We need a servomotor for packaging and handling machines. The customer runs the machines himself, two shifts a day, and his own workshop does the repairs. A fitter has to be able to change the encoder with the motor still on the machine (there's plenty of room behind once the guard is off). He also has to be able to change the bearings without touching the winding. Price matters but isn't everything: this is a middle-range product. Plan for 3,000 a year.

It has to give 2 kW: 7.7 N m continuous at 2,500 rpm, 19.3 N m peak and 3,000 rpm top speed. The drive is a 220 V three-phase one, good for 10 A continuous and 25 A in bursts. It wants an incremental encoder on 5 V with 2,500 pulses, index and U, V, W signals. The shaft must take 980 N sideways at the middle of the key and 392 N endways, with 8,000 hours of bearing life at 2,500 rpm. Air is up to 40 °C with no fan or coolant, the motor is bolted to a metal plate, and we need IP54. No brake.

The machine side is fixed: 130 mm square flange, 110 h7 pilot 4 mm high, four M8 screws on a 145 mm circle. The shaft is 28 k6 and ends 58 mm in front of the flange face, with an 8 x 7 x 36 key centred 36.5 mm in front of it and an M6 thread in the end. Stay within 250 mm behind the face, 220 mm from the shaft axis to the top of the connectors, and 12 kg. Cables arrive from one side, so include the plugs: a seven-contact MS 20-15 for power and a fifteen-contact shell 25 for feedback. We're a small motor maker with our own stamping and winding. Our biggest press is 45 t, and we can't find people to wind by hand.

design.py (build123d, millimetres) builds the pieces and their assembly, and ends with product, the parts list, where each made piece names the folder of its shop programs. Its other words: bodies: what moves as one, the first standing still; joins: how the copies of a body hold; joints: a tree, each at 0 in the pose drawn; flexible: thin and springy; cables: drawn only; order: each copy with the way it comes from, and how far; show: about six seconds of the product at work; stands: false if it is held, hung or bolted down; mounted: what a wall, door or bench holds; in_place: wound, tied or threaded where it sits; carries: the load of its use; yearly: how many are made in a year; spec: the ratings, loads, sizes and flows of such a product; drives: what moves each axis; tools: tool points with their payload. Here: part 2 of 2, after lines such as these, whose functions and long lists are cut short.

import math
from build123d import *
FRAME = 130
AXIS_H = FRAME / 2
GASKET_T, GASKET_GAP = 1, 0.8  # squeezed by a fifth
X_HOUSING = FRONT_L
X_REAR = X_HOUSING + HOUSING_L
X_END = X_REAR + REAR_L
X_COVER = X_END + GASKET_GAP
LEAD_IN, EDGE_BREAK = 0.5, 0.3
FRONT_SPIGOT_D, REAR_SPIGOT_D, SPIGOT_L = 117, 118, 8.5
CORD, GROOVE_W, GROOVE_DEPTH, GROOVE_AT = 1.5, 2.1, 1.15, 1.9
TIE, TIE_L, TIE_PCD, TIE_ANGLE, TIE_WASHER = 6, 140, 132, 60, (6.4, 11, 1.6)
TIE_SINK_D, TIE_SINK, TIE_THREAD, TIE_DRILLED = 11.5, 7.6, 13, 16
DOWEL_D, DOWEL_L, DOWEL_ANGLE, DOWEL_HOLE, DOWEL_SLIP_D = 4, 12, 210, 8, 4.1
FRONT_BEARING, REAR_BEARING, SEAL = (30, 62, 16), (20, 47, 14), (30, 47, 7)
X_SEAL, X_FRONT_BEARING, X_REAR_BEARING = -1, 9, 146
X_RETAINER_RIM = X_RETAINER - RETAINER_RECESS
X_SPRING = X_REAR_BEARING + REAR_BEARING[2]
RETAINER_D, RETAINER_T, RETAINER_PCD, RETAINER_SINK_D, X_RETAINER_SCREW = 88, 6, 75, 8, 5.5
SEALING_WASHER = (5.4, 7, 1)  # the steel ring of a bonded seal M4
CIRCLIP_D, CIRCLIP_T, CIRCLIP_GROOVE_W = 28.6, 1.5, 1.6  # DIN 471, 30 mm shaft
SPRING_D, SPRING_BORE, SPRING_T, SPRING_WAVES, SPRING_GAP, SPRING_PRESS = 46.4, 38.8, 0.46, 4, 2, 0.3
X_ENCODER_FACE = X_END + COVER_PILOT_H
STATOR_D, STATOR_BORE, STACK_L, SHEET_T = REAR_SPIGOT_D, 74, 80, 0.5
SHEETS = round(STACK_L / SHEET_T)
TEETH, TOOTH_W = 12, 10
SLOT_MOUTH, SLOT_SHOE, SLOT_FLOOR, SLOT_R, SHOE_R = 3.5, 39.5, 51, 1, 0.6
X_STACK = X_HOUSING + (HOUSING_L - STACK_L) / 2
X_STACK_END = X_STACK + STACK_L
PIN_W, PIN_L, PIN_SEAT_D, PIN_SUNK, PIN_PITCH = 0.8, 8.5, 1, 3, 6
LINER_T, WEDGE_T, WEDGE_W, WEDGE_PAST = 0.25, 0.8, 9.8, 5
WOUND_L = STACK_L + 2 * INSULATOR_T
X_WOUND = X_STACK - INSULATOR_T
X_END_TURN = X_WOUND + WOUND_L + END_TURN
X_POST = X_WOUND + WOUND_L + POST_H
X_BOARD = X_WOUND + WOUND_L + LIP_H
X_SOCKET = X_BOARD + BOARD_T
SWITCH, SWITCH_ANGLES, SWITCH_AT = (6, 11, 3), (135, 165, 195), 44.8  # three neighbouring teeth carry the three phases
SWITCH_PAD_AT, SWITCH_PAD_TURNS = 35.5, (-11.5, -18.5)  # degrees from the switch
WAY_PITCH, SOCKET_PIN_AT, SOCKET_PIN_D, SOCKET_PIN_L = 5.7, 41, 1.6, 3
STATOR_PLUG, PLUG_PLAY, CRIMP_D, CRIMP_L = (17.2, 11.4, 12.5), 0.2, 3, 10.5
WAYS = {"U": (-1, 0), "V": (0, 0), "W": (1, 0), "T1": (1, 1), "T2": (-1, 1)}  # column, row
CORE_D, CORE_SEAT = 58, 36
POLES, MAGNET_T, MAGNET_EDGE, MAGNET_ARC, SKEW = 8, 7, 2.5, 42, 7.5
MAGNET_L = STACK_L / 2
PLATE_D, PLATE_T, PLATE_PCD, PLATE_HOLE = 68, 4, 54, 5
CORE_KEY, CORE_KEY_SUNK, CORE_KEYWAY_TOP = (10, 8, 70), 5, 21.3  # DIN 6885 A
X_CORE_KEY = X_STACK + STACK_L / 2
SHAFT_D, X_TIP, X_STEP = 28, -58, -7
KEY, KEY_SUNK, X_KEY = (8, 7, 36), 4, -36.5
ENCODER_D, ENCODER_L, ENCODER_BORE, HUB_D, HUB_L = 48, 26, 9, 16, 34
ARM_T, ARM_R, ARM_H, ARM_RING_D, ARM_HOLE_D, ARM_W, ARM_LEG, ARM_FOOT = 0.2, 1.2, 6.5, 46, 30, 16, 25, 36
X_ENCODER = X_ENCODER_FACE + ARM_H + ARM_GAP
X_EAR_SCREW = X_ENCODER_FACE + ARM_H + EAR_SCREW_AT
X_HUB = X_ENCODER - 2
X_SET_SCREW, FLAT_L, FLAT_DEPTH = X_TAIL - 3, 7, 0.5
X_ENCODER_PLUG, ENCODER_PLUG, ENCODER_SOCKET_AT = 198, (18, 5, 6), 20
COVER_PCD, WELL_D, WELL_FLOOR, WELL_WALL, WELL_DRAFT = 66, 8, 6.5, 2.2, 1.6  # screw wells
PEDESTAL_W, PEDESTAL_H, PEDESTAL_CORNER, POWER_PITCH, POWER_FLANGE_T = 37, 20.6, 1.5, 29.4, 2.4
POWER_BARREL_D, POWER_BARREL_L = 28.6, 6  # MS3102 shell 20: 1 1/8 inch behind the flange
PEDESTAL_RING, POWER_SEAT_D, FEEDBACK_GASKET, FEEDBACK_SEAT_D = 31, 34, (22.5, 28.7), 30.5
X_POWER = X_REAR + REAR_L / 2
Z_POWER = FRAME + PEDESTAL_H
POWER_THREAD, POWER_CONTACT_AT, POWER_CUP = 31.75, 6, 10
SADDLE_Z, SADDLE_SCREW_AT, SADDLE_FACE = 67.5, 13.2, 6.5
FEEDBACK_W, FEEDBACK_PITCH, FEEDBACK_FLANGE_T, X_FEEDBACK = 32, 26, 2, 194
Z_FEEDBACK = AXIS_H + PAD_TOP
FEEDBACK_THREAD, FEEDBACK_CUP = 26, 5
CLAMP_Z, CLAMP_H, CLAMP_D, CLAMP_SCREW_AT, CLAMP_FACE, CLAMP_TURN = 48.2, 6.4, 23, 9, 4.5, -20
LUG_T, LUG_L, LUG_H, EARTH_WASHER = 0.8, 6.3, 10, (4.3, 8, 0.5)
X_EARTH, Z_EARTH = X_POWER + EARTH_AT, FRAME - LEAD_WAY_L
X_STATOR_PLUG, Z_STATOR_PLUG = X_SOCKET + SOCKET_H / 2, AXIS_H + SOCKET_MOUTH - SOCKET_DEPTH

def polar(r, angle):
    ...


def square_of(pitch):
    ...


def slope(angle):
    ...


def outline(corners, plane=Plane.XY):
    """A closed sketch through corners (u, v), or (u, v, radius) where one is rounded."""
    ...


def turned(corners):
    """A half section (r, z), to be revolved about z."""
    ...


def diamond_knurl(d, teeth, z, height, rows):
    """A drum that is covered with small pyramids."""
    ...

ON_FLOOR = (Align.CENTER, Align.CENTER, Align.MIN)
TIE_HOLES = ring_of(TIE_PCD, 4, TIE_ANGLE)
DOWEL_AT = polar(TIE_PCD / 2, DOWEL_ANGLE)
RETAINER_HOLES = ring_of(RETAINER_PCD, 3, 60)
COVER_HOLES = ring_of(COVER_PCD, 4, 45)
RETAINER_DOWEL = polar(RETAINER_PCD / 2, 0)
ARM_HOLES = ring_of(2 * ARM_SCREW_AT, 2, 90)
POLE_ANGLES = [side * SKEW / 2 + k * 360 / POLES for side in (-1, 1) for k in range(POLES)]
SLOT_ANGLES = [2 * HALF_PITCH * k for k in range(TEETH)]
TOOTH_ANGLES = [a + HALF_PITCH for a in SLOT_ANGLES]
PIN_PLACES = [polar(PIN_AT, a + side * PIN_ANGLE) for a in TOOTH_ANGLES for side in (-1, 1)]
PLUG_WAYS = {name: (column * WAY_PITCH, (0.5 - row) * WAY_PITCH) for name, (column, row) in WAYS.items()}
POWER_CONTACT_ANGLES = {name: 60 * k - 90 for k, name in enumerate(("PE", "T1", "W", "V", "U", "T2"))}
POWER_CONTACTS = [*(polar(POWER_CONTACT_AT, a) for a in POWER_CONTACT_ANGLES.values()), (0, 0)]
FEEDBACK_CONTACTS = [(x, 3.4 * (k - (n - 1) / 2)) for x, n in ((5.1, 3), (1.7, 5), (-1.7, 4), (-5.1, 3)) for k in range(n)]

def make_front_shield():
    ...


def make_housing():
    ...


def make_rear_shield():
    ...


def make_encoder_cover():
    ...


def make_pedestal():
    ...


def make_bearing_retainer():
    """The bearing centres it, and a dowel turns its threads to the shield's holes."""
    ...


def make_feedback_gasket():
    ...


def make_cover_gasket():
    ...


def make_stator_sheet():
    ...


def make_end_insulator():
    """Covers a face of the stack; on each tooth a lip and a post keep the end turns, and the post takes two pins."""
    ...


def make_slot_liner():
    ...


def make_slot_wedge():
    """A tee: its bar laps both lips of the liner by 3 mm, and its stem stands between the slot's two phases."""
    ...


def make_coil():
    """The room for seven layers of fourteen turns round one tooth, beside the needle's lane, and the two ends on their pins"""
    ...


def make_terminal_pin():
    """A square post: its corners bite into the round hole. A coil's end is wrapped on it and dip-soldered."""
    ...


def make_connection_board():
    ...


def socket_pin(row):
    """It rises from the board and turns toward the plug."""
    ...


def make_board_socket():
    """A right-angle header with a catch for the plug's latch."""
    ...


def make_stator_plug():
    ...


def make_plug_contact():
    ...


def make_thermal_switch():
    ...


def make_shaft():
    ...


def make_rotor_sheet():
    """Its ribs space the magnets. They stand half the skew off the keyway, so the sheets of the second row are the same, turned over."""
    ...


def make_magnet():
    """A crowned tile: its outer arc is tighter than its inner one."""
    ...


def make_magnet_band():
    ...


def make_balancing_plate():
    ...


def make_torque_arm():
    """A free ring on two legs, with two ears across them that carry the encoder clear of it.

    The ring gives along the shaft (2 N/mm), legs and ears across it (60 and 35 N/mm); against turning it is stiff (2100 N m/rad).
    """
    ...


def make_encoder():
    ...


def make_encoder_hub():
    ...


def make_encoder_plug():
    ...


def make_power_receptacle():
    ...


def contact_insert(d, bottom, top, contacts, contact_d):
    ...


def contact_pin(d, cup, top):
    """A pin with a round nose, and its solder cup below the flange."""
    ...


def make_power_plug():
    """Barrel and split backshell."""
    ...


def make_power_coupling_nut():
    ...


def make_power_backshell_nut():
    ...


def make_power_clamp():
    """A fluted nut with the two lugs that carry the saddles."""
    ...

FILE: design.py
def make_power_saddle():
    """One ear is tapped for the opposite saddle's screw; the other passes the saddle's own."""
    with BuildPart() as saddle:
        with BuildSketch(Plane.XZ.offset(3)):
            SlotCenterToCenter(2 * SADDLE_SCREW_AT, 10)
        extrude(amount=SADDLE_FACE - 3)
        with BuildSketch():
            Circle(10.8)
            split(bisect_by=Plane.XZ.offset(3))
        extrude(amount=5, both=True)
        Hole(8.6)
        with Locations(Plane.XZ):
            with Locations((SADDLE_SCREW_AT, 0)):
                Hole(4.3 / 2)
            with Locations((-SADDLE_SCREW_AT, 0)):
                Hole(4 / 2)
    return saddle.part


def make_power_boot():
    with BuildPart() as boot:
        revolve(turned([(7, 58), (12, 58), (12, 60.4), (8.75, 60.4), (8.75, 74), (8.25, 108.4, 0.5), (6.8, 108.4)]), Axis.Z)
    return boot.part


def make_earth_lug():
    """A ring tongue whose crimped barrel is bent upright."""
    knee = LUG_L - 1.7
    with BuildPart() as lug:
        Cylinder(4, LUG_T, align=ON_FLOOR)
        extrude(outline([(0, 0), (knee + LUG_T, 0, 1.2), (knee + LUG_T, LUG_H / 2), (knee, LUG_H / 2), (knee, LUG_T, 0.4), (0, LUG_T)], Plane.YZ), 1.8, both=True)
        Hole(4.3 / 2)
        with Locations((0, LUG_L, LUG_H)):
            Cylinder(1.9, 6, align=(Align.CENTER, Align.CENTER, Align.MAX))
    return lug.part


# ---- Feedback connector: heights are from the underside of the receptacle's flange

def make_feedback_receptacle():
    r = FEEDBACK_THREAD / 2
    with BuildPart() as shell:
        with BuildSketch():
            RectangleRounded(FEEDBACK_W, FEEDBACK_W, 2.5)
        extrude(amount=FEEDBACK_FLANGE_T)
        revolve(turned([(0, -3), (10.8, -3), (10.8, 0), (r, 0), (r, 12.5), (r - 0.5, 13), (11.1, 13), (11.1, 5), (0, 5)]), Axis.Z)
        Hole(9.5)
        with Locations(*square_of(FEEDBACK_PITCH)):
            Hole(3.2 / 2)
        with Locations((11, 0, 5)):
            Box(1.2, 2, 7, align=ON_FLOOR)  # polarising key
    return shell.part


def clamp_half(hole):
    """Half of the feedback plug's cable clamp, on the +x side of its split."""
    with BuildPart() as half:
        Cylinder(CLAMP_D / 2, CLAMP_H)
        fillet(half.edges().filter_by(GeomType.CIRCLE), 1.8)
        Hole(6.5)
        split(bisect_by=Plane.YZ.offset(0.25))
        with Locations(Plane.YZ.offset(CLAMP_D / 2)), Locations((CLAMP_SCREW_AT, 0), (-CLAMP_SCREW_AT, 0)):
            CounterBoreHole(hole / 2, 2.1, CLAMP_D / 2 - CLAMP_FACE)
    return half.part


def make_feedback_plug():
    neck = CLAMP_Z - CLAMP_H / 2
    with BuildPart() as plug:
        revolve(turned([(9.5, 5), (11, 5), (11, 13.5), (12.7, 13.5), (12.7, 15.5), (11.4, 15.5), (11.4, 17.9), (14, 17.9), (14, 28, 40),
                        (10.3, neck), (7.3, neck), (7.3, 41), (9.5, 41)]), Axis.Z)
        with Locations(Location((0, 0, CLAMP_Z), CLAMP_TURN)):
            add(clamp_half(2))
        with Locations((11, 0, 5)):
            Box(1.4, 2.2, 7.5, align=ON_FLOOR, mode=Mode.SUBTRACT)  # keyway
    return plug.part


def make_feedback_nut():
    with BuildPart() as nut:
        add(diamond_knurl(31, 32, 8, 9.2, 6))
        revolve(turned([(0, 5.2), (14.1, 5.2), (14.5, 5.6), (14.5, 7.6), (14.9, 8), (14.9, 17.3), (14.5, 17.7), (0, 17.7)]), Axis.Z)
        revolve(turned([(0, 5), (FEEDBACK_THREAD / 2, 5), (FEEDBACK_THREAD / 2, 15.5), (11.5, 15.5), (11.5, 18), (0, 18)]), Axis.Z, mode=Mode.SUBTRACT)
    return nut.part


def make_feedback_boot():
    with BuildPart() as boot:
        revolve(turned([(5, 39), (9.3, 39), (9.3, 41), (6.6, 41), (6.6, 52), (7.25, 59), (7.25, 91.4, 0.5), (5, 91.4)]), Axis.Z)
    return boot.part


# ---- Standard parts

def cap_screw(d, length):
    head, socket = {3: (5.5, 2.5), 4: (7, 3), 6: (10, 5)}[d]
    with BuildPart() as screw:
        revolve(turned([(0, -length), (0.38 * d, -length), (d / 2, 0.12 * d - length), (d / 2, 0), (head / 2, 0), (head / 2, 0.9 * d),
                        (head / 2 - 0.1 * d, d), (0, d)]), Axis.Z)
        with BuildSketch(Plane.XY.offset(d)):
            RegularPolygon(socket / 2, 6, major_radius=False)
        extrude(amount=-0.55 * d, mode=Mode.SUBTRACT)
    return screw.part


def pan_screw(d, length):
    head, high = {2: (4, 1.6), 3: (5.6, 2.4), 4: (8, 3.1)}[d]
    with BuildPart() as screw:
        revolve(turned([(0, -length), (0.38 * d, -length), (d / 2, 0.12 * d - length), (d / 2, 0), (head / 2, 0), (head / 2, high, 0.55 * high), (0, high)]), Axis.Z)
        with BuildSketch(Plane.XY.offset(high)):
            Rectangle(0.55 * head, 0.25 * d)
            Rectangle(0.25 * d, 0.55 * head)
        extrude(amount=-0.6 * high, mode=Mode.SUBTRACT)
    return screw.part


def make_set_screw():
    with BuildPart() as screw:
        revolve(turned([(0, -4), (1.15, -4), (1.5, -3.65), (1.5, 0), (0, 0)]), Axis.Z)
        with BuildSketch():
            RegularPolygon(1.5 / 2, 6, major_radius=False)
        extrude(amount=-1.5, mode=Mode.SUBTRACT)
    return screw.part


def ring(bore, outside, width, edge=0.0):
    with BuildPart() as part:
        Cylinder(outside / 2, width, align=ON_FLOOR)
        Hole(bore / 2)
        if edge:
            chamfer(part.edges().filter_by(GeomType.CIRCLE), edge)
    return part.part


def bearing_rings(bore, outside, width):
    """The inner ring, and the outer ring with its seals and its row of balls"""
    pitch, ball = (bore + outside) / 2, 0.3 * (outside - bore)
    with BuildPart() as inner:
        add(ring(bore, pitch - 0.6 * ball, width, LEAD_IN))
        with Locations((0, 0, width / 2)):
            Torus(pitch / 2, ball / 2 + 0.03, mode=Mode.SUBTRACT)
    with BuildPart() as outer:
        add(ring(pitch + 0.6 * ball, outside, width, LEAD_IN))
        with Locations((0, 0, 0.7), (0, 0, width - 1.7)):
            add(ring(pitch - 0.6 * ball + 0.1, pitch + ball, 1))
        with Locations((0, 0, width / 2)):
            Torus(pitch / 2, ball / 2)
    return inner.part, outer.part


def parallel_key(width, height, length):
    with BuildPart() as key:
        with BuildSketch():
            SlotOverall(length, width)
        extrude(amount=height)
        chamfer(key.edges().filter_by(Plane.XY), 0.4)
    return key.part


def make_dowel():
    with BuildPart() as dowel:
        Cylinder(DOWEL_D / 2, DOWEL_L, align=ON_FLOOR)
        chamfer(dowel.edges().filter_by(GeomType.CIRCLE), 0.4)
    return dowel.part


def make_circlip():
    with BuildPart() as clip:
        with BuildSketch():
            with Locations((0, -1.2)):
                Circle(18.1)
            with Locations((3.6, 17), (-3.6, 17)):
                Circle(2.8)
                Circle(1, mode=Mode.SUBTRACT)
            Circle(CIRCLIP_D / 2, mode=Mode.SUBTRACT)
            Rectangle(2.4, 22, align=(Align.CENTER, Align.MIN), mode=Mode.SUBTRACT)
        extrude(amount=CIRCLIP_T)
    return clip.part


def make_shaft_seal():
    """A cased ring whose lip is a little smaller than the shaft."""
    r, outside, width = SEAL[0] / 2, SEAL[1] / 2 + 0.1, SEAL[2]
    with BuildPart() as seal:
        revolve(turned([(outside - 0.5, 0), (outside, 1), (outside, width), (r + 0.6, width), (r + 0.9, 4), (r - 0.25, 2), (r + 0.7, 1),
                        (r + 2.5, 1), (r + 2.5, width - 2), (outside - 2, width - 2), (outside - 2, 0)]), Axis.Z)
    return seal.part


def make_sealing_lip():
    """The rubber of a bonded seal, at its free thickness."""
    with BuildPart() as lip:
        with Locations((0, 0, SEALING_WASHER[2] / 2)):
            Cylinder(SEALING_WASHER[0] / 2, 1.25 * SEALING_WASHER[2])
        Hole(4 / 2)
    return lip.part


def make_wave_spring():
    rise = SPRING_GAP + SPRING_PRESS - SPRING_T
    rims = [Edge.make_spline([Vector(*polar(d / 2, a), rise * (1 - math.cos(math.radians(SPRING_WAVES * a))) / 2) for a in range(0, 360, 9)], periodic=True)
            for d in (SPRING_BORE, SPRING_D)]
    with BuildPart() as spring:
        extrude(Face.make_surface_from_curves(*rims), SPRING_T, dir=(0, 0, 1))
    return spring.part


def o_ring(bore):
    with BuildPart() as part:
        Torus((bore + CORD) / 2, CORD / 2)
    return part.part


# ---- Places

def station(x, at=(0, 0), turn=0, flip=False):
    """The place of a piece that is built along z: at station x, off the axis by at; flip points its z at the load."""
    return Location(Plane.YZ.offset(x)) * Pos(at[0], AXIS_H + at[1]) * Rot(0, 0, turn) * Rot(0, 180 * flip, 0)


def spot(x, at):
    return [x, at[0], AXIS_H + at[1]]


if __name__ == "__main__":
    power, feedback = Pos(X_POWER, 0, Z_POWER), Pos(X_FEEDBACK, 0, Z_FEEDBACK)
    saddles = [power * Pos(0, 0, SADDLE_Z) * Rot(0, 0, a) for a in (0, 180)]
    clamp = feedback * Pos(0, 0, CLAMP_Z) * Rot(0, 0, CLAMP_TURN + 180)
    stator_plug = Pos(X_STATOR_PLUG, 0, Z_STATOR_PLUG) * Rot(0, 0, 90)
    squeeze = (GASKET_T - GASKET_GAP) / 2
    stator_sheet, rotor_sheet, insulator, magnet = make_stator_sheet(), make_rotor_sheet(), make_end_insulator(), make_magnet()
    liner, wedge, coil, pin, plate = make_slot_liner(), make_slot_wedge(), make_coil(), make_terminal_pin(), make_balancing_plate()
    front_inner, front_outer = bearing_rings(*FRONT_BEARING)
    rear_inner, rear_outer = bearing_rings(*REAR_BEARING)
    assembly = Compound(children=[
        station(0) * make_front_shield(),  # Front shield-1
        station(X_HOUSING) * make_housing(),  # Housing-1
        station(X_REAR) * make_rear_shield(),  # Rear shield-1
        station(X_COVER) * make_encoder_cover(),  # Encoder cover-1
        Pos(X_POWER, 0, FRAME) * make_pedestal(),  # Pedestal-1
        *[station(x - DOWEL_L / 2, DOWEL_AT) * make_dowel() for x in (X_HOUSING, X_REAR)],  # Dowel
        station(X_HOUSING + GROOVE_AT + GROOVE_W / 2) * o_ring(FRONT_SPIGOT_D - 2.5),  # Front O-ring-1
        station(X_REAR - GROOVE_AT - GROOVE_W / 2) * o_ring(REAR_SPIGOT_D - 2.5),  # Rear O-ring-1
        *[station(X_END - TIE_SINK, at) * ring(*TIE_WASHER) for at in TIE_HOLES],  # Tie washer
        *[station(X_END - TIE_SINK + TIE_WASHER[2], at) * cap_screw(TIE, TIE_L) for at in TIE_HOLES],  # Tie screw
        station(X_END - squeeze) * make_cover_gasket(),  # Cover gasket-1
        *[station(X_COVER + WELL_FLOOR, at) * ring(*SEALING_WASHER) for at in COVER_HOLES],  # Sealing washer
        *[station(X_COVER + WELL_FLOOR, at) * make_sealing_lip() for at in COVER_HOLES],  # Sealing lip
        *[station(X_COVER + WELL_FLOOR + SEALING_WASHER[2], at) * cap_screw(4, 12) for at in COVER_HOLES],  # Cover screw

        *[station(X_STACK + k * SHEET_T) * stator_sheet for k in range(SHEETS)],  # Stator sheet
        station(X_STACK, flip=True) * insulator,  # End insulator-1
        station(X_STACK_END) * insulator,  # End insulator-2
        *[station(X_WOUND, turn=a) * liner for a in SLOT_ANGLES],  # Slot liner
        *[station(X_WOUND + WOUND_L / 2, turn=a) * Location(Plane.YZ.offset(SLOT_SHOE + LINER_T)) * wedge for a in SLOT_ANGLES],  # Slot wedge
        *[station(X_WOUND + WOUND_L / 2, turn=a) * coil for a in TOOTH_ANGLES],  # Coil
        *[station(X_POST - PIN_SUNK, at, TOOTH_ANGLES[k // 2]) * pin for k, at in enumerate(PIN_PLACES)],  # Terminal pin
        station(X_BOARD) * make_connection_board(),  # Connection board-1
        station(X_SOCKET) * make_board_socket(),  # Board socket-1
        *[station(X_SOCKET, (column * WAY_PITCH, 0)) * socket_pin(0) for column, row in WAYS.values() if row == 0],  # Phase pin
        *[station(X_SOCKET, (column * WAY_PITCH, 0)) * socket_pin(1) for column, row in WAYS.values() if row == 1],  # Signal pin
        stator_plug * make_stator_plug(),  # Stator plug-1
        *[stator_plug * Pos(*at) * make_plug_contact() for at in PLUG_WAYS.values()],  # Plug contact
        *[station(X_END_TURN, polar(SWITCH_AT, a), a) * make_thermal_switch() for a in SWITCH_ANGLES],  # Thermal switch

        station(0) * make_shaft(),  # Shaft-1
        Pos(X_KEY, 0, AXIS_H + SHAFT_D / 2 - KEY_SUNK) * parallel_key(*KEY),  # Output key-1
        Pos(X_CORE_KEY, 0, AXIS_H + CORE_SEAT / 2 - CORE_KEY_SUNK) * parallel_key(*CORE_KEY),  # Core key-1
        *[station(X_STACK + k * SHEET_T) * rotor_sheet for k in range(SHEETS // 2)],  # Rotor sheet
        *[station(X_STACK + (k + 1) * SHEET_T, flip=True) * rotor_sheet for k in range(SHEETS // 2, SHEETS)],  # Rotor sheet
        *[station(X_STACK + k // POLES * MAGNET_L, turn=a) * magnet for k, a in enumerate(POLE_ANGLES)],  # Magnet
        station(X_STACK) * make_magnet_band(),  # Magnet band-1
        *[station(x) * plate for x in (X_STACK - PLATE_T, X_STACK_END)],  # Balancing plate

        station(X_SEAL) * make_shaft_seal(),  # Shaft seal-1
        station(X_FRONT_BEARING - CIRCLIP_T) * make_circlip(),  # Circlip-1
        station(X_FRONT_BEARING) * front_inner,  # Front bearing inner ring-1
        station(X_FRONT_BEARING) * front_outer,  # Front bearing outer ring-1
        station(X_RETAINER_RIM) * make_bearing_retainer(),  # Bearing retainer-1
        station(X_RETAINER_RIM + RETAINER_T - DOWEL_L, RETAINER_DOWEL) * make_dowel(),  # Dowel-3
        *[station(X_RETAINER_SCREW, at, flip=True) * ring(*SEALING_WASHER) for at in RETAINER_HOLES],  # Sealing washer
        *[station(X_RETAINER_SCREW, at, flip=True) * make_sealing_lip() for at in RETAINER_HOLES],  # Sealing lip
        *[station(X_RETAINER_SCREW - SEALING_WASHER[2], at, flip=True) * cap_screw(4, 25) for at in RETAINER_HOLES],  # Retainer screw
        station(X_REAR_BEARING) * rear_inner,  # Rear bearing inner ring-1
        station(X_REAR_BEARING) * rear_outer,  # Rear bearing outer ring-1
        station(X_SPRING - SPRING_PRESS) * make_wave_spring(),  # Wave spring-1

        station(X_ENCODER_FACE) * make_torque_arm(),  # Torque arm-1
        station(X_ENCODER) * make_encoder(),  # Encoder-1
        station(X_HUB) * make_encoder_hub(),  # Encoder hub-1
        Pos(X_SET_SCREW, 0, AXIS_H + HUB_D / 2) * make_set_screw(),  # Set screw-1
        Pos(X_ENCODER_PLUG, 0, AXIS_H + ENCODER_SOCKET_AT) * Rot(0, 0, 90) * make_encoder_plug(),  # Encoder plug-1
        *[Pos(X_EAR_SCREW, side * (ARM_LEG + ARM_T), AXIS_H) * Rot(-90 * side, 0, 0) * pan_screw(3, 5) for side in (1, -1)],  # Arm screw
        *[station(X_ENCODER_FACE + ARM_T, at) * pan_screw(3, 5) for at in ARM_HOLES],  # Arm screw

        Pos(X_EARTH, 0, Z_EARTH) * make_earth_lug(),  # Earth lug-1
        Pos(X_EARTH, 0, Z_EARTH + LUG_T) * ring(*EARTH_WASHER),  # Earth washer-1
        Pos(X_EARTH, 0, Z_EARTH + LUG_T + EARTH_WASHER[2]) * pan_screw(4, 8),  # Earth screw-1
        *[Pos(X_POWER, 0, z) * o_ring(PEDESTAL_RING) for z in (FRAME + GROOVE_DEPTH / 2, Z_POWER - GROOVE_DEPTH / 2)],  # Pedestal O-ring
        power * make_power_receptacle(),  # Power receptacle-1
        power * contact_insert(22, -POWER_BARREL_L, 8, POWER_CONTACTS, 2.4),  # Power pin insert-1
        *[power * Pos(*at) * contact_pin(2.4, POWER_CUP, 19) for at in POWER_CONTACTS],  # Power contact
        *[power * Pos(*at, POWER_FLANGE_T) * cap_screw(3, 30) for at in square_of(POWER_PITCH)],  # Pedestal screw
        power * make_power_plug(),  # Power plug-1
        power * contact_insert(22, 8, 30, POWER_CONTACTS, 2.4),  # Power socket insert-1
        power * make_power_coupling_nut(),  # Power coupling nut-1
        power * make_power_backshell_nut(),  # Power backshell nut-1
        power * make_power_clamp(),  # Power clamp-1
        *[place * make_power_saddle() for place in saddles],  # Power saddle
        *[place * Pos(SADDLE_SCREW_AT, -SADDLE_FACE) * Rot(90, 0, 0) * pan_screw(4, 14) for place in saddles],  # Saddle screw
        power * make_power_boot(),  # Power boot-1

        Pos(X_FEEDBACK, 0, Z_FEEDBACK - GASKET_GAP - squeeze) * make_feedback_gasket(),  # Feedback gasket-1
        feedback * make_feedback_receptacle(),  # Feedback receptacle-1
        feedback * contact_insert(19, -2, 5, FEEDBACK_CONTACTS, 1),  # Feedback pin insert-1
        *[feedback * Pos(*at) * contact_pin(1, FEEDBACK_CUP, 12) for at in FEEDBACK_CONTACTS],  # Feedback contact
        *[feedback * Pos(*at, FEEDBACK_FLANGE_T) * cap_screw(3, 6) for at in square_of(FEEDBACK_PITCH)],  # Feedback screw
        feedback * make_feedback_plug(),  # Feedback plug-1
        feedback * contact_insert(19, 5, 20, FEEDBACK_CONTACTS, 1),  # Feedback socket insert-1
        feedback * make_feedback_nut(),  # Feedback nut-1
        clamp * clamp_half(2.2),  # Feedback saddle-1
        *[clamp * Pos(CLAMP_FACE, side * CLAMP_SCREW_AT) * Rot(0, 90, 0) * pan_screw(2, 12) for side in (1, -1)],  # Feedback clamp screw
        feedback * make_feedback_boot(),  # Feedback boot-1
    ])


# ---- Product

def copies(name, count, first=1):
    return [f"{name}-{k}" for k in range(first, first + count)]


def put(names, way, travel):
    return {"put": [names] if isinstance(names, str) else names, "from": way, "travel": travel}


def lead(d, colour, *corners):
    """A wire from corner to corner, bent round each with a radius of three diameters."""
    corners = [Vector(*corner) for corner in corners]
    ways = [(b - a).normalized() for a, b in zip(corners, corners[1:])]
    points = [(corners[0], ways[0])]
    for corner, before, after in zip(corners[1:], ways, ways[1:]):
        reach = 3 * d * slope(before.get_angle(after) / 2)
        points += [(corner - before * reach, before), (corner + after * reach, after)]
    points.append((corners[-1], ways[-1]))
    return {"d": d, "finish": f"{colour} plastic", "through": [["frame", list(at), list(way)] for at, way in points]}


def thread(male, d, pitch, start, end):
    return {"male": male, "d": d, "pitch": pitch, "from": start, "to": end}


FRONT, BACK, UP, DOWN = [-1, 0, 0], [1, 0, 0], [0, 0, 1], [0, 0, -1]
BLACK, OLIVE, BRIGHT = "#3c3d49 paint", "#454d40 paint", "aluminium"
STATOR_SHEETS, ROTOR_SHEETS = copies("Stator sheet", SHEETS), copies("Rotor sheet", SHEETS)
COILS, LINERS, WEDGES, PINS = copies("Coil", TEETH), copies("Slot liner", TEETH), copies("Slot wedge", TEETH), copies("Terminal pin", 2 * TEETH)
MAGNETS, HEADER_PINS = copies("Magnet", 2 * POLES), copies("Phase pin", 3) + copies("Signal pin", 2)
BEARING_6206 = "ball bearing 6206-2RS C3, 30 x 62 x 16"
BEARING_6204 = "ball bearing 6204-2RS C3, 20 x 47 x 14"
ENCODER = "hollow-shaft optical encoder 48 mm, 2500 ppr with U V W for 8 poles, index at its set screw, line driver, 5 V 0.2 A"
HEADER = "keyed right-angle board header, 2 x 3 ways, pitch 5.7 mm, 600 V 23 A"
CRIMP_PLUG = "keyed crimp plug with latch, 2 x 3 ways, pitch 5.7 mm, 600 V 23 A"
POWER_RECEPTACLE = "sealed connector receptacle MS3102E20-15P, 7 contacts, 500 V 23 A"
POWER_PLUG = "connector plug MS3106B20-15S with clamp MS3057-12A and boot, 500 V 23 A"
FEEDBACK_RECEPTACLE = "sealed circular connector receptacle, shell 25, 15 contacts, 5 A"
FEEDBACK_PLUG = "circular connector plug with clamp and boot, shell 25, 15 contacts, 5 A"

# Wiring
SIGNAL_CUPS = [[X_FEEDBACK + x, y, Z_FEEDBACK - FEEDBACK_CUP] for x, y in FEEDBACK_CONTACTS]
ENCODER_CUPS = [sorted(row, key=lambda cup: cup[1]) for row in (SIGNAL_CUPS[:8], SIGNAL_CUPS[8:])]
Z_ENCODER_PLUG = AXIS_H + ENCODER_SOCKET_AT + ENCODER_PLUG[2]
FOLD_FRONT, FOLD_BACK, FOLD_HEIGHTS = 186, 210, (30, 36.5, 43)
Z_TWIST = Z_STATOR_PLUG + STATOR_PLUG[2]
LEAD_STARTS = {"PE": (X_EARTH, LUG_L, Z_EARTH + LUG_H), **{name: (X_STATOR_PLUG - y, x, Z_STATOR_PLUG + CRIMP_L) for name, (x, y) in PLUG_WAYS.items()}}
# How far each lead rises, and the corner about the pedestal's axis at which it joins the twist
LEAD_RISES = {"PE": (3.5, (6.5, 13.5, 9)), "T1": (4, (-10.5, 12.5, 10.5)), "W": (5.5, (-12.5, -1, 9)),
              "V": (4.5, (-6.5, -11, 9)), "U": (5, (6.5, -10.5, 8.5)), "T2": (6.5, (7.5, 3.5, 8))}
TWIST = [(14, 140, 12), (14, 70, 14), (POWER_CONTACT_AT, 0, 14), (POWER_CONTACT_AT, 0, Z_POWER - POWER_CUP - Z_TWIST)]  # radius, degrees before the cup, height


def power_lead(name, colour):
    rise, corner = LEAD_RISES[name]
    twist = [corner, *((*polar(r, POWER_CONTACT_ANGLES[name] - before), h) for r, before, h in TWIST)]
    return lead(2, colour, LEAD_STARTS[name], [*LEAD_STARTS[name][:2], Z_TWIST + rise], *([X_POWER + x, y, Z_TWIST + h] for x, y, h in twist))


# Leads of 55 to 60 mm let the wired receptacle lie beside the pedestal while lug and plug go in; three quarters of a turn then lay them up inside it
POWER_LEADS = [power_lead(name, colour) for name, colour in (("U", "red"), ("V", "white"), ("W", "black"), ("PE", "green"), ("T1", "grey"), ("T2", "grey"))]
# Folds above the encoder let the cover be drawn off the shaft with the wires still plugged in
ENCODER_LEADS = [
    lead(0.9, ("red", "black", "green", "white", "yellow", "blue", "orange", "grey")[k],
         [X_ENCODER_PLUG + side, 2 * k - 7, Z_ENCODER_PLUG], spot(X_ENCODER_PLUG + side, (y, FOLD_HEIGHTS[0] + side / 2)),
         spot(FOLD_FRONT, (y, FOLD_HEIGHTS[0])), spot(FOLD_FRONT, (y, FOLD_HEIGHTS[1])), spot(FOLD_BACK, (y, FOLD_HEIGHTS[1])),
         spot(FOLD_BACK, (y, FOLD_HEIGHTS[2])), spot(cup[0], (cup[1], FOLD_HEIGHTS[2] + (cup[0] - X_FEEDBACK) / 2.5)), cup)
    for side, row in zip((1, -1), ENCODER_CUPS) for k, cup in enumerate(row) for y in [2 * k - 7 - side / 2]
]
X_SWITCH_LEAD = X_END_TURN + SWITCH[2] / 2
SWITCH_LEADS = [
    lead(1, "white", spot(X_SWITCH_LEAD, polar(SWITCH_AT + side, a - 7)), spot(X_SWITCH_LEAD, polar(SWITCH_AT + side, a + turn)),
         spot(X_SWITCH_LEAD, pad), spot(X_BOARD, pad))
    for a in SWITCH_ANGLES for side, turn in zip((-1, 1), SWITCH_PAD_TURNS) for pad in [polar(SWITCH_PAD_AT, a + turn)]
]

product = {
    "name": "AC servomotor, 130 mm frame, 2 kW",
    "yearly": 3000,
    "pieces": {
        "Front shield": {"folder": "front_shield", "material": "aluminium A356", "finish": BLACK},
        "Housing": {"folder": "housing", "material": "aluminium 6063-T6", "finish": BLACK},
        "Rear shield": {"folder": "rear_shield", "material": "aluminium A356", "finish": BLACK},
        "Encoder cover": {"folder": "encoder_cover", "material": "aluminium A380", "finish": "#1c58ac paint"},
        "Pedestal": {"folder": "pedestal", "material": "aluminium 6063-T6", "finish": "#59635f paint"},
        "Shaft": {"folder": "shaft", "material": "steel C45", "finish": "steel"},
        "Bearing retainer": {"folder": "bearing_retainer", "material": "mild steel S235", "finish": "zinc steel"},
        "Balancing plate": {"folder": "balancing_plate", "material": "aluminium 6061-T6", "finish": "aluminium"},
        # Both stacks are stamped from non-oriented electrical strip (EN 10106)
        "Stator sheet": {"folder": "stator_sheet", "material": "electrical steel M400-50A", "finish": "steel"},
        "Rotor sheet": {"folder": "rotor_sheet", "material": "electrical steel M400-50A", "finish": "steel"},
        "End insulator": {"folder": "end_insulator", "material": "PA6-GF30 V0", "finish": "#e4dcc0 plastic"},
        "Slot liner": {"folder": "slot_liner", "material": "PET laminated with aramid paper", "finish": "white plastic"},
        "Slot wedge": {"folder": "slot_wedge", "material": "PA6-GF30 V0", "finish": "#e4dcc0 plastic"},
        "Connection board": {"folder": "connection_board", "material": "FR4", "finish": "green plastic"},
        "Torque arm": {"folder": "torque_arm", "material": "stainless spring steel 301", "finish": "stainless steel"},
        "Cover gasket": {"folder": "cover_gasket", "material": "rubber NBR", "finish": "black rubber"},
        "Feedback gasket": {"folder": "feedback_gasket", "material": "rubber NBR", "finish": "black rubber"},

        # Only the wire and the tape are bought: the maker winds the coils and the band in place
        "Coil": {"bought": "solderable enamelled copper wire 0.53 mm, class F, 20 m, wound as a coil of 98 turns", "material": "copper", "finish": "copper", "grams": 41},
        "Terminal pin": {"bought": "tinned brass terminal pin, 0.8 square x 8.5", "material": "brass C260", "finish": "brass"},
        "Board socket": {"bought": HEADER, "material": "PA6-GF30 V0", "finish": "black plastic"},
        "Phase pin": {"bought": HEADER, "material": "brass C260", "finish": "tin"},
        "Signal pin": {"bought": HEADER, "material": "brass C260", "finish": "tin"},
        "Stator plug": {"bought": CRIMP_PLUG, "material": "PA6-GF30 V0", "finish": "white plastic"},
        "Plug contact": {"bought": CRIMP_PLUG, "material": "phosphor bronze", "finish": "tin"},
        "Thermal switch": {"bought": "bimetal thermal switch, opens at 135 C, 250 V 2 A", "finish": "white plastic", "grams": 1},
        "Magnet": {"bought": "sintered NdFeB N38SH arc magnet 40 x 7, nickel plated", "finish": "nickel", "grams": 40},
        "Magnet band": {"bought": "resin glass banding tape 0.25 mm", "finish": "#d8cf9c plastic", "grams": 9},
        "Front bearing inner ring": {"bought": BEARING_6206, "material": "bearing steel 100Cr6", "finish": "steel", "grams": 60},
        "Front bearing outer ring": {"bought": BEARING_6206, "material": "bearing steel 100Cr6", "finish": "steel", "grams": 140},
        "Rear bearing inner ring": {"bought": BEARING_6204, "material": "bearing steel 100Cr6", "finish": "steel", "grams": 35},
        "Rear bearing outer ring": {"bought": BEARING_6204, "material": "bearing steel 100Cr6", "finish": "steel", "grams": 75},
        "Shaft seal": {"bought": "radial lip seal DIN 3760 A 30 x 47 x 7", "material": "rubber NBR", "finish": "black rubber", "grams": 12},
        "Circlip": {"bought": "circlip DIN 471 30 x 1.5", "material": "spring steel", "finish": "blackened steel", "flexible": True},
        "Wave spring": {"bought": "wave spring washer for a 47 mm bearing, 4 waves, free height 3.8, 130 N at 2.0", "material": "spring steel", "finish": "blackened steel", "flexible": True},
        "Output key": {"bought": "parallel key DIN 6885 A 8 x 7 x 36", "material": "steel C45", "finish": "steel"},
        "Core key": {"bought": "parallel key DIN 6885 A 10 x 8 x 70", "material": "steel C45", "finish": "steel"},
        "Front O-ring": {"bought": "ORING 114.5x1.5"},
        "Rear O-ring": {"bought": "ORING 115.5x1.5"},
        "Pedestal O-ring": {"bought": "ORING 31x1.5"},
        "Dowel": {"bought": "ISO2338 4x12"},
        "Tie screw": {"bought": "ISO4762 M6x140", "finish": "blackened steel"},
        "Tie washer": {"bought": "small washer DIN 433 M6", "material": "mild steel S235", "finish": "zinc steel"},
        "Sealing washer": {"bought": "bonded seal washer M4", "material": "mild steel S235", "finish": "zinc steel"},
        "Sealing lip": {"bought": "bonded seal washer M4", "material": "rubber NBR", "finish": "black rubber"},
        "Earth washer": {"bought": "serrated lock washer DIN 6798 A 4.3", "material": "spring steel", "finish": "zinc steel"},
        "Retainer screw": {"bought": "ISO4762 M4x25", "finish": "blackened steel"},
        "Cover screw": {"bought": "ISO4762 M4x12", "finish": "blackened steel"},

        "Pedestal screw": {"bought": "ISO4762 M3x30", "finish": "blackened steel"},
        "Feedback screw": {"bought": "ISO4762 M3x6", "finish": "blackened steel"},
        "Arm screw": {"bought": "ISO7045 M3x5"},
        "Earth screw": {"bought": "ISO7045 M4x8"},
        "Set screw": {"bought": "ISO4026 M3x4"},
        "Earth lug": {"bought": "right-angle crimp ring terminal M4, 1.5 mm2", "material": "copper", "finish": "tin"},

        "Encoder": {"bought": ENCODER, "finish": "black plastic", "grams": 100,
                    "threads": [thread(False, 3, 0.5, *([side * r, 0, X_EAR_SCREW - X_ENCODER] for r in (ARM_LEG, ARM_LEG - 6))) for side in (1, -1)]},
        "Encoder hub": {"bought": ENCODER, "finish": "stainless steel", "grams": 35,
                        "threads": [thread(False, 3, 0.5, [0, HUB_D / 2, X_SET_SCREW - X_HUB], [0, ENCODER_BORE / 2, X_SET_SCREW - X_HUB])]},
        "Encoder plug": {"bought": "keyed crimp plug, 2 x 8 ways, pitch 2 mm", "finish": "white plastic", "grams": 1},

        "Power receptacle": {"bought": POWER_RECEPTACLE, "material": "aluminium A380", "finish": OLIVE,
                             "threads": [thread(True, POWER_THREAD, 25.4 / 18, [0, 0, 21], [0, 0, 3])]},
        "Power pin insert": {"bought": POWER_RECEPTACLE, "material": "PBT-GF30 V0", "finish": "black plastic"},
        "Power contact": {"bought": POWER_RECEPTACLE, "material": "brass C360", "finish": "brass"},
        "Power plug": {"bought": POWER_PLUG, "material": "aluminium A380", "finish": OLIVE},
        "Power socket insert": {"bought": POWER_PLUG, "material": "PBT-GF30 V0", "finish": "black plastic"},
        "Power coupling nut": {"bought": POWER_PLUG, "material": "aluminium A380", "finish": OLIVE,
                               "threads": [thread(False, POWER_THREAD, 25.4 / 18, [0, 0, 12.7], [0, 0, 23])]},
        "Power backshell nut": {"bought": POWER_PLUG, "material": "aluminium A380", "finish": OLIVE},
        "Power clamp": {"bought": POWER_PLUG, "material": "aluminium A380", "finish": OLIVE},
        "Power saddle": {"bought": POWER_PLUG, "material": "aluminium A380", "finish": OLIVE},
        "Saddle screw": {"bought": POWER_PLUG, "material": "stainless steel 304", "finish": "stainless steel"},
        "Power boot": {"bought": POWER_PLUG, "material": "rubber CR", "finish": "black rubber"},

        "Feedback receptacle": {"bought": FEEDBACK_RECEPTACLE, "material": "zinc", "finish": BRIGHT,
                                "threads": [thread(True, FEEDBACK_THREAD, 1, [0, 0, 13], [0, 0, 4])]},
        "Feedback pin insert": {"bought": FEEDBACK_RECEPTACLE, "material": "PBT-GF30 V0", "finish": "black plastic"},
        "Feedback contact": {"bought": FEEDBACK_RECEPTACLE, "material": "brass C360", "finish": "brass"},
        "Feedback plug": {"bought": FEEDBACK_PLUG, "material": "zinc", "finish": BRIGHT},
        "Feedback socket insert": {"bought": FEEDBACK_PLUG, "material": "PBT-GF30 V0", "finish": "black plastic"},
        "Feedback nut": {"bought": FEEDBACK_PLUG, "material": "zinc", "finish": BRIGHT,
                         "threads": [thread(False, FEEDBACK_THREAD, 1, [0, 0, 5.2], [0, 0, 15])]},
        "Feedback saddle": {"bought": FEEDBACK_PLUG, "material": "zinc", "finish": BRIGHT},
        "Feedback clamp screw": {"bought": FEEDBACK_PLUG, "material": "stainless steel 304", "finish": "stainless steel"},
        "Feedback boot": {"bought": FEEDBACK_PLUG, "material": "rubber CR", "finish": "black rubber"},
    },
    "bodies": {
        "frame": ["Front shield-1"],
        "rotor": ["Shaft-1", "Output key-1", "Core key-1", *ROTOR_SHEETS, *MAGNETS, "Magnet band-1", *copies("Balancing plate", 2), "Circlip-1",
                  "Front bearing inner ring-1", "Rear bearing inner ring-1", "Encoder hub-1", "Set screw-1"],
    },
    "joins": [
        # The sheets are insulated by their phosphate coat and glued as they are stacked; the impregnating resin bonds the winding.
        *[[a, b, "glue"] for stack in (STATOR_SHEETS, ROTOR_SHEETS) for a, b in zip(stack, stack[1:])],
        *[[sheet, "Housing-1", how] for sheet in STATOR_SHEETS for how in ("press", "glue")],
        ["End insulator-1", STATOR_SHEETS[0], "glue"],
        ["End insulator-2", STATOR_SHEETS[-1], "glue"],
        *[[name, "End insulator-2", "glue"] for name in COILS + LINERS],
        *[[wedge, liner, "glue"] for wedge, liner in zip(WEDGES, LINERS)],
        *[[name, "End insulator-2", "press"] for name in PINS],
        *[[COILS[k // 2], name, "solder"] for k, name in enumerate(PINS)],
        *[[name, "Connection board-1", "solder"] for name in PINS + HEADER_PINS],
        ["Stator plug-1", "Board socket-1", "snap"],
        *[[name, COILS[TOOTH_ANGLES.index(a)], "glue"] for name, a in zip(copies("Thermal switch", 3), SWITCH_ANGLES)],
        *[[name, ROTOR_SHEETS[SHEETS // 4 + k // POLES * SHEETS // 2], "glue"] for k, name in enumerate(MAGNETS)],
        *[["Magnet band-1", name, "glue"] for name in MAGNETS],
        *[[name, "Shaft-1", "press"] for name in ("Balancing plate-1", "Balancing plate-2", "Output key-1", "Core key-1",
                                                  "Front bearing inner ring-1", "Rear bearing inner ring-1")],
        # Retaining compound takes the play out of the core and its key
        *[[sheet, "Shaft-1", "glue"] for sheet in ROTOR_SHEETS],
        ["Front bearing outer ring-1", "Front shield-1", "press"],
        ["Shaft seal-1", "Front shield-1", "press"],
        ["Bearing retainer-1", "Front bearing outer ring-1", "press"],
        ["Dowel-1", "Housing-1", "press"],
        ["Dowel-2", "Housing-1", "press"],
        ["Dowel-3", "Bearing retainer-1", "press"],
    ],
    "joints": [{"name": "shaft", "type": "hinge", "on": "frame", "moves": "rotor", "at": [X_FRONT_BEARING + FRONT_BEARING[2] / 2, 0, AXIS_H], "axis": FRONT}],
    # Torque goes from the magnets through their glue and ribs, the core and its key to the shaft; back through the stator's seat and the housing to the flange.
    # Ribs, key and flat set the mean pole axis on the encoder's index; the torque arm's slots trim that by 8 degrees each way.
    # 98 turns a path and 1.13 mWb a tooth, with hot magnets, give 0.94 N m/A: 7.7 N m at 8.2 A, 19.3 N m at 21 A.
    # The speed is the top one, 3000 rpm, where the cold winding makes 184 V; rated torque holds to 2500 rpm.
    "drives": [{"joint": "shaft", "by": ["Coil-1", "Magnet-1"], "rated": 7.7, "peak": 19.3, "speed": 18000, "brake": False}],
    "tools": [{"on": "Shaft-1", "at": [X_KEY, 0, AXIS_H], "payload_kg": 100}],
    "carries": [{"on": ["Shaft-1"], "newtons": 980}],
    # Rails: 3 x 220 V from the external drive, 8.2 A rated and 21 A peak, at the power receptacle (23 A contacts);
    #   5 V 0.2 A from the same drive at the feedback receptacle.
    # Motor: power contacts A, B, C (U, V, W) -> three 1.5 mm2 ETFE leads -> keyed plug (23 A) -> connection board -> pins
    #   -> four coils a phase in parallel -> star ring.
    # Earth: contact E -> green lead -> lug on its own screw in the rear shield; bare joint faces bond housing, flange, cover and both receptacles.
    # Thermal switches: contacts D and F -> the same plug -> board -> three switches in series, one a phase, each on two short wires;
    #   any of them opens the drive's isolated enable input. Contact G is spare.
    # Encoder: feedback contacts 1 to 15 (screen, 5 V, 0 V; A, B, Z, U, V, W and complements) -> 15 wires -> keyed plug.
    # There is no brake or fan; fuses, current limit and stop button belong to the external drive.
    "cables": POWER_LEADS + ENCODER_LEADS + SWITCH_LEADS,
    # Every screw but the earth screw is set with thread-locking compound
    "order": [
        {"group": "board", "steps": [
            {"put": ["Connection board-1"]},
            put(["Board socket-1", *HEADER_PINS], BACK, 10),
        ]},
        {"group": "stator", "steps": [
            {"put": STATOR_SHEETS[:1]},
            *[put(sheet, BACK, 1) for sheet in STATOR_SHEETS[1:]],
            put(LINERS, BACK, 85),
            put("End insulator-1", FRONT, 5),
            put("End insulator-2", BACK, 5),
            put(PINS, BACK, 15),
            {"put": COILS, "in_place": "wound"},  # the wrapped pins are then dipped in solder, which strips the enamel
            put(WEDGES, BACK, 110),
            put(copies("Thermal switch", 3), BACK, 15),
            put("@board", BACK, 15),
            put("Housing-1", FRONT, 110),  # heated to 150 C, over epoxy on the stack's flats; a fixture sets its dowel hole to the slots
            put("Dowel-1", FRONT, 15),
            put("Dowel-2", BACK, 15),
        ]},
        {"group": "front bearing", "steps": [
            {"put": ["Bearing retainer-1"]},
            put("Dowel-3", FRONT, 15),
            put(["Front bearing inner ring-1", "Front bearing outer ring-1"], FRONT, 15),
        ]},
        {"group": "core", "steps": [
            {"put": ROTOR_SHEETS[:1]},
            *[put(sheet, BACK, 1) for sheet in ROTOR_SHEETS[1:]],  # on a keyed mandrel
        ]},
        {"group": "rotor", "steps": [
            {"put": ["Shaft-1"]},
            put("Balancing plate-1", BACK, 175),
            put("Core key-1", UP, 25),
            put("@core", BACK, 170),
            *[put(name, [0, *polar(1, a)], 15) for name, a in zip(MAGNETS, POLE_ANGLES)],
            put("Balancing plate-2", BACK, 90),
            {"put": ["Magnet band-1"], "in_place": "wound"},
            put("@front bearing", FRONT, 90),
            put("Circlip-1", FRONT, 70),
            put(["Rear bearing inner ring-1", "Rear bearing outer ring-1"], BACK, 70),
        ]},
        {"group": "rear end", "steps": [
            {"put": ["Rear shield-1"]},
            put("Rear O-ring-1", FRONT, 10),
            put("Wave spring-1", FRONT, 45),  # grease keeps it in its pocket
        ]},
        {"group": "pedestal", "steps": [
            {"put": ["Pedestal-1"]},
            put("Pedestal O-ring-1", DOWN, 10),  # grease keeps it in its seat
            put("Pedestal O-ring-2", UP, 10),
        ]},
        {"group": "encoder", "steps": [
            {"put": ["Encoder-1", "Encoder hub-1"]},
            put("Torque arm-1", FRONT, 20),
            put("Arm screw-1", [0, 1, 0], 10),
            put("Arm screw-2", [0, -1, 0], 10),
        ]},
        {"put": ["Front shield-1"]},
        put("Shaft seal-1", BACK, 45),
        put("Front O-ring-1", BACK, 10),
        put("@rotor", BACK, 105),  # the shield is warmed to 80 C, so that no force passes through the balls and the dowel can turn the retainer home
        put(copies("Sealing washer", 3, 5) + copies("Sealing lip", 3, 5), FRONT, 15),
        put(copies("Retainer screw", 3), FRONT, 40),
        put("@stator", BACK, 190),
        put("@rear end", BACK, 95),
        put(copies("Tie washer", 4), BACK, 15),
        put(copies("Tie screw", 4), BACK, 150),
        put("@pedestal", UP, 10),
        # Lug and plug are on the leads of the power receptacle, which is wired on the bench
        put("Earth lug-1", UP, 45),
        put("Earth washer-1", UP, 45),
        put("Earth screw-1", UP, 50),
        put(["Stator plug-1", *copies("Plug contact", len(WAYS))], UP, 50),
        put(["Power receptacle-1", "Power pin insert-1", *copies("Power contact", len(POWER_CONTACTS))], UP, 15),
        put(copies("Pedestal screw", 4), UP, 55),
        put("@encoder", BACK, 45),
        put("Set screw-1", UP, 25),
        put(copies("Arm screw", 2, 3), BACK, 50),
        # The plug is on the feedback receptacle's wires, and is first passed through that gasket and the cover
        put("Encoder plug-1", UP, 10),
        put("Cover gasket-1", BACK, 50),
        put("Encoder cover-1", BACK, 50),
        put(copies("Sealing washer", 4) + copies("Sealing lip", 4), BACK, 50),
        put(copies("Cover screw", 4), BACK, 55),
        put("Feedback gasket-1", UP, 10),
        put(["Feedback receptacle-1", "Feedback pin insert-1", *copies("Feedback contact", len(FEEDBACK_CONTACTS))], UP, 15),
        put(copies("Feedback screw", 4), UP, 25),
        put(["Power plug-1", "Power socket insert-1", "Power coupling nut-1", "Power backshell nut-1", "Power clamp-1", "Power boot-1",
             *copies("Power saddle", 2), *copies("Saddle screw", 2)], UP, 20),
        put(["Feedback plug-1", "Feedback socket insert-1", "Feedback nut-1", "Feedback saddle-1", "Feedback boot-1",
             *copies("Feedback clamp screw", 2)], UP, 15),
        put("Output key-1", UP, 10),
    ],
    "show": [
        {"move": {"shaft": 90}, "seconds": 0.8},
        {"move": {"shaft": 180}, "seconds": 0.8},
        {"move": {"shaft": 0}, "seconds": 1.2},
        {"move": {"shaft": 1080}, "seconds": 3.2, "steady": True},
    ],
    "stands": False,
    "mounted": ["Front shield-1"],
    "spec": {
        "size": [278, 130, 259],
        "grams": 10500,
        "volts": 220, "watts": 2000, "ip": 54,  # with cables clamped in both boots
        "mates": [["Front shield-1", "PCD 145"], ["Shaft-1", "M6"]],
        "loads": [{"on": "Shaft-1", "newtons": 980, "way": DOWN, "at": [X_KEY, 0, AXIS_H]},
                  {"on": "Shaft-1", "newtons": 392, "way": BACK, "at": [X_TIP, 0, AXIS_H]},
                  {"joint": "shaft", "newton_metres": 19.3}],
    },
}
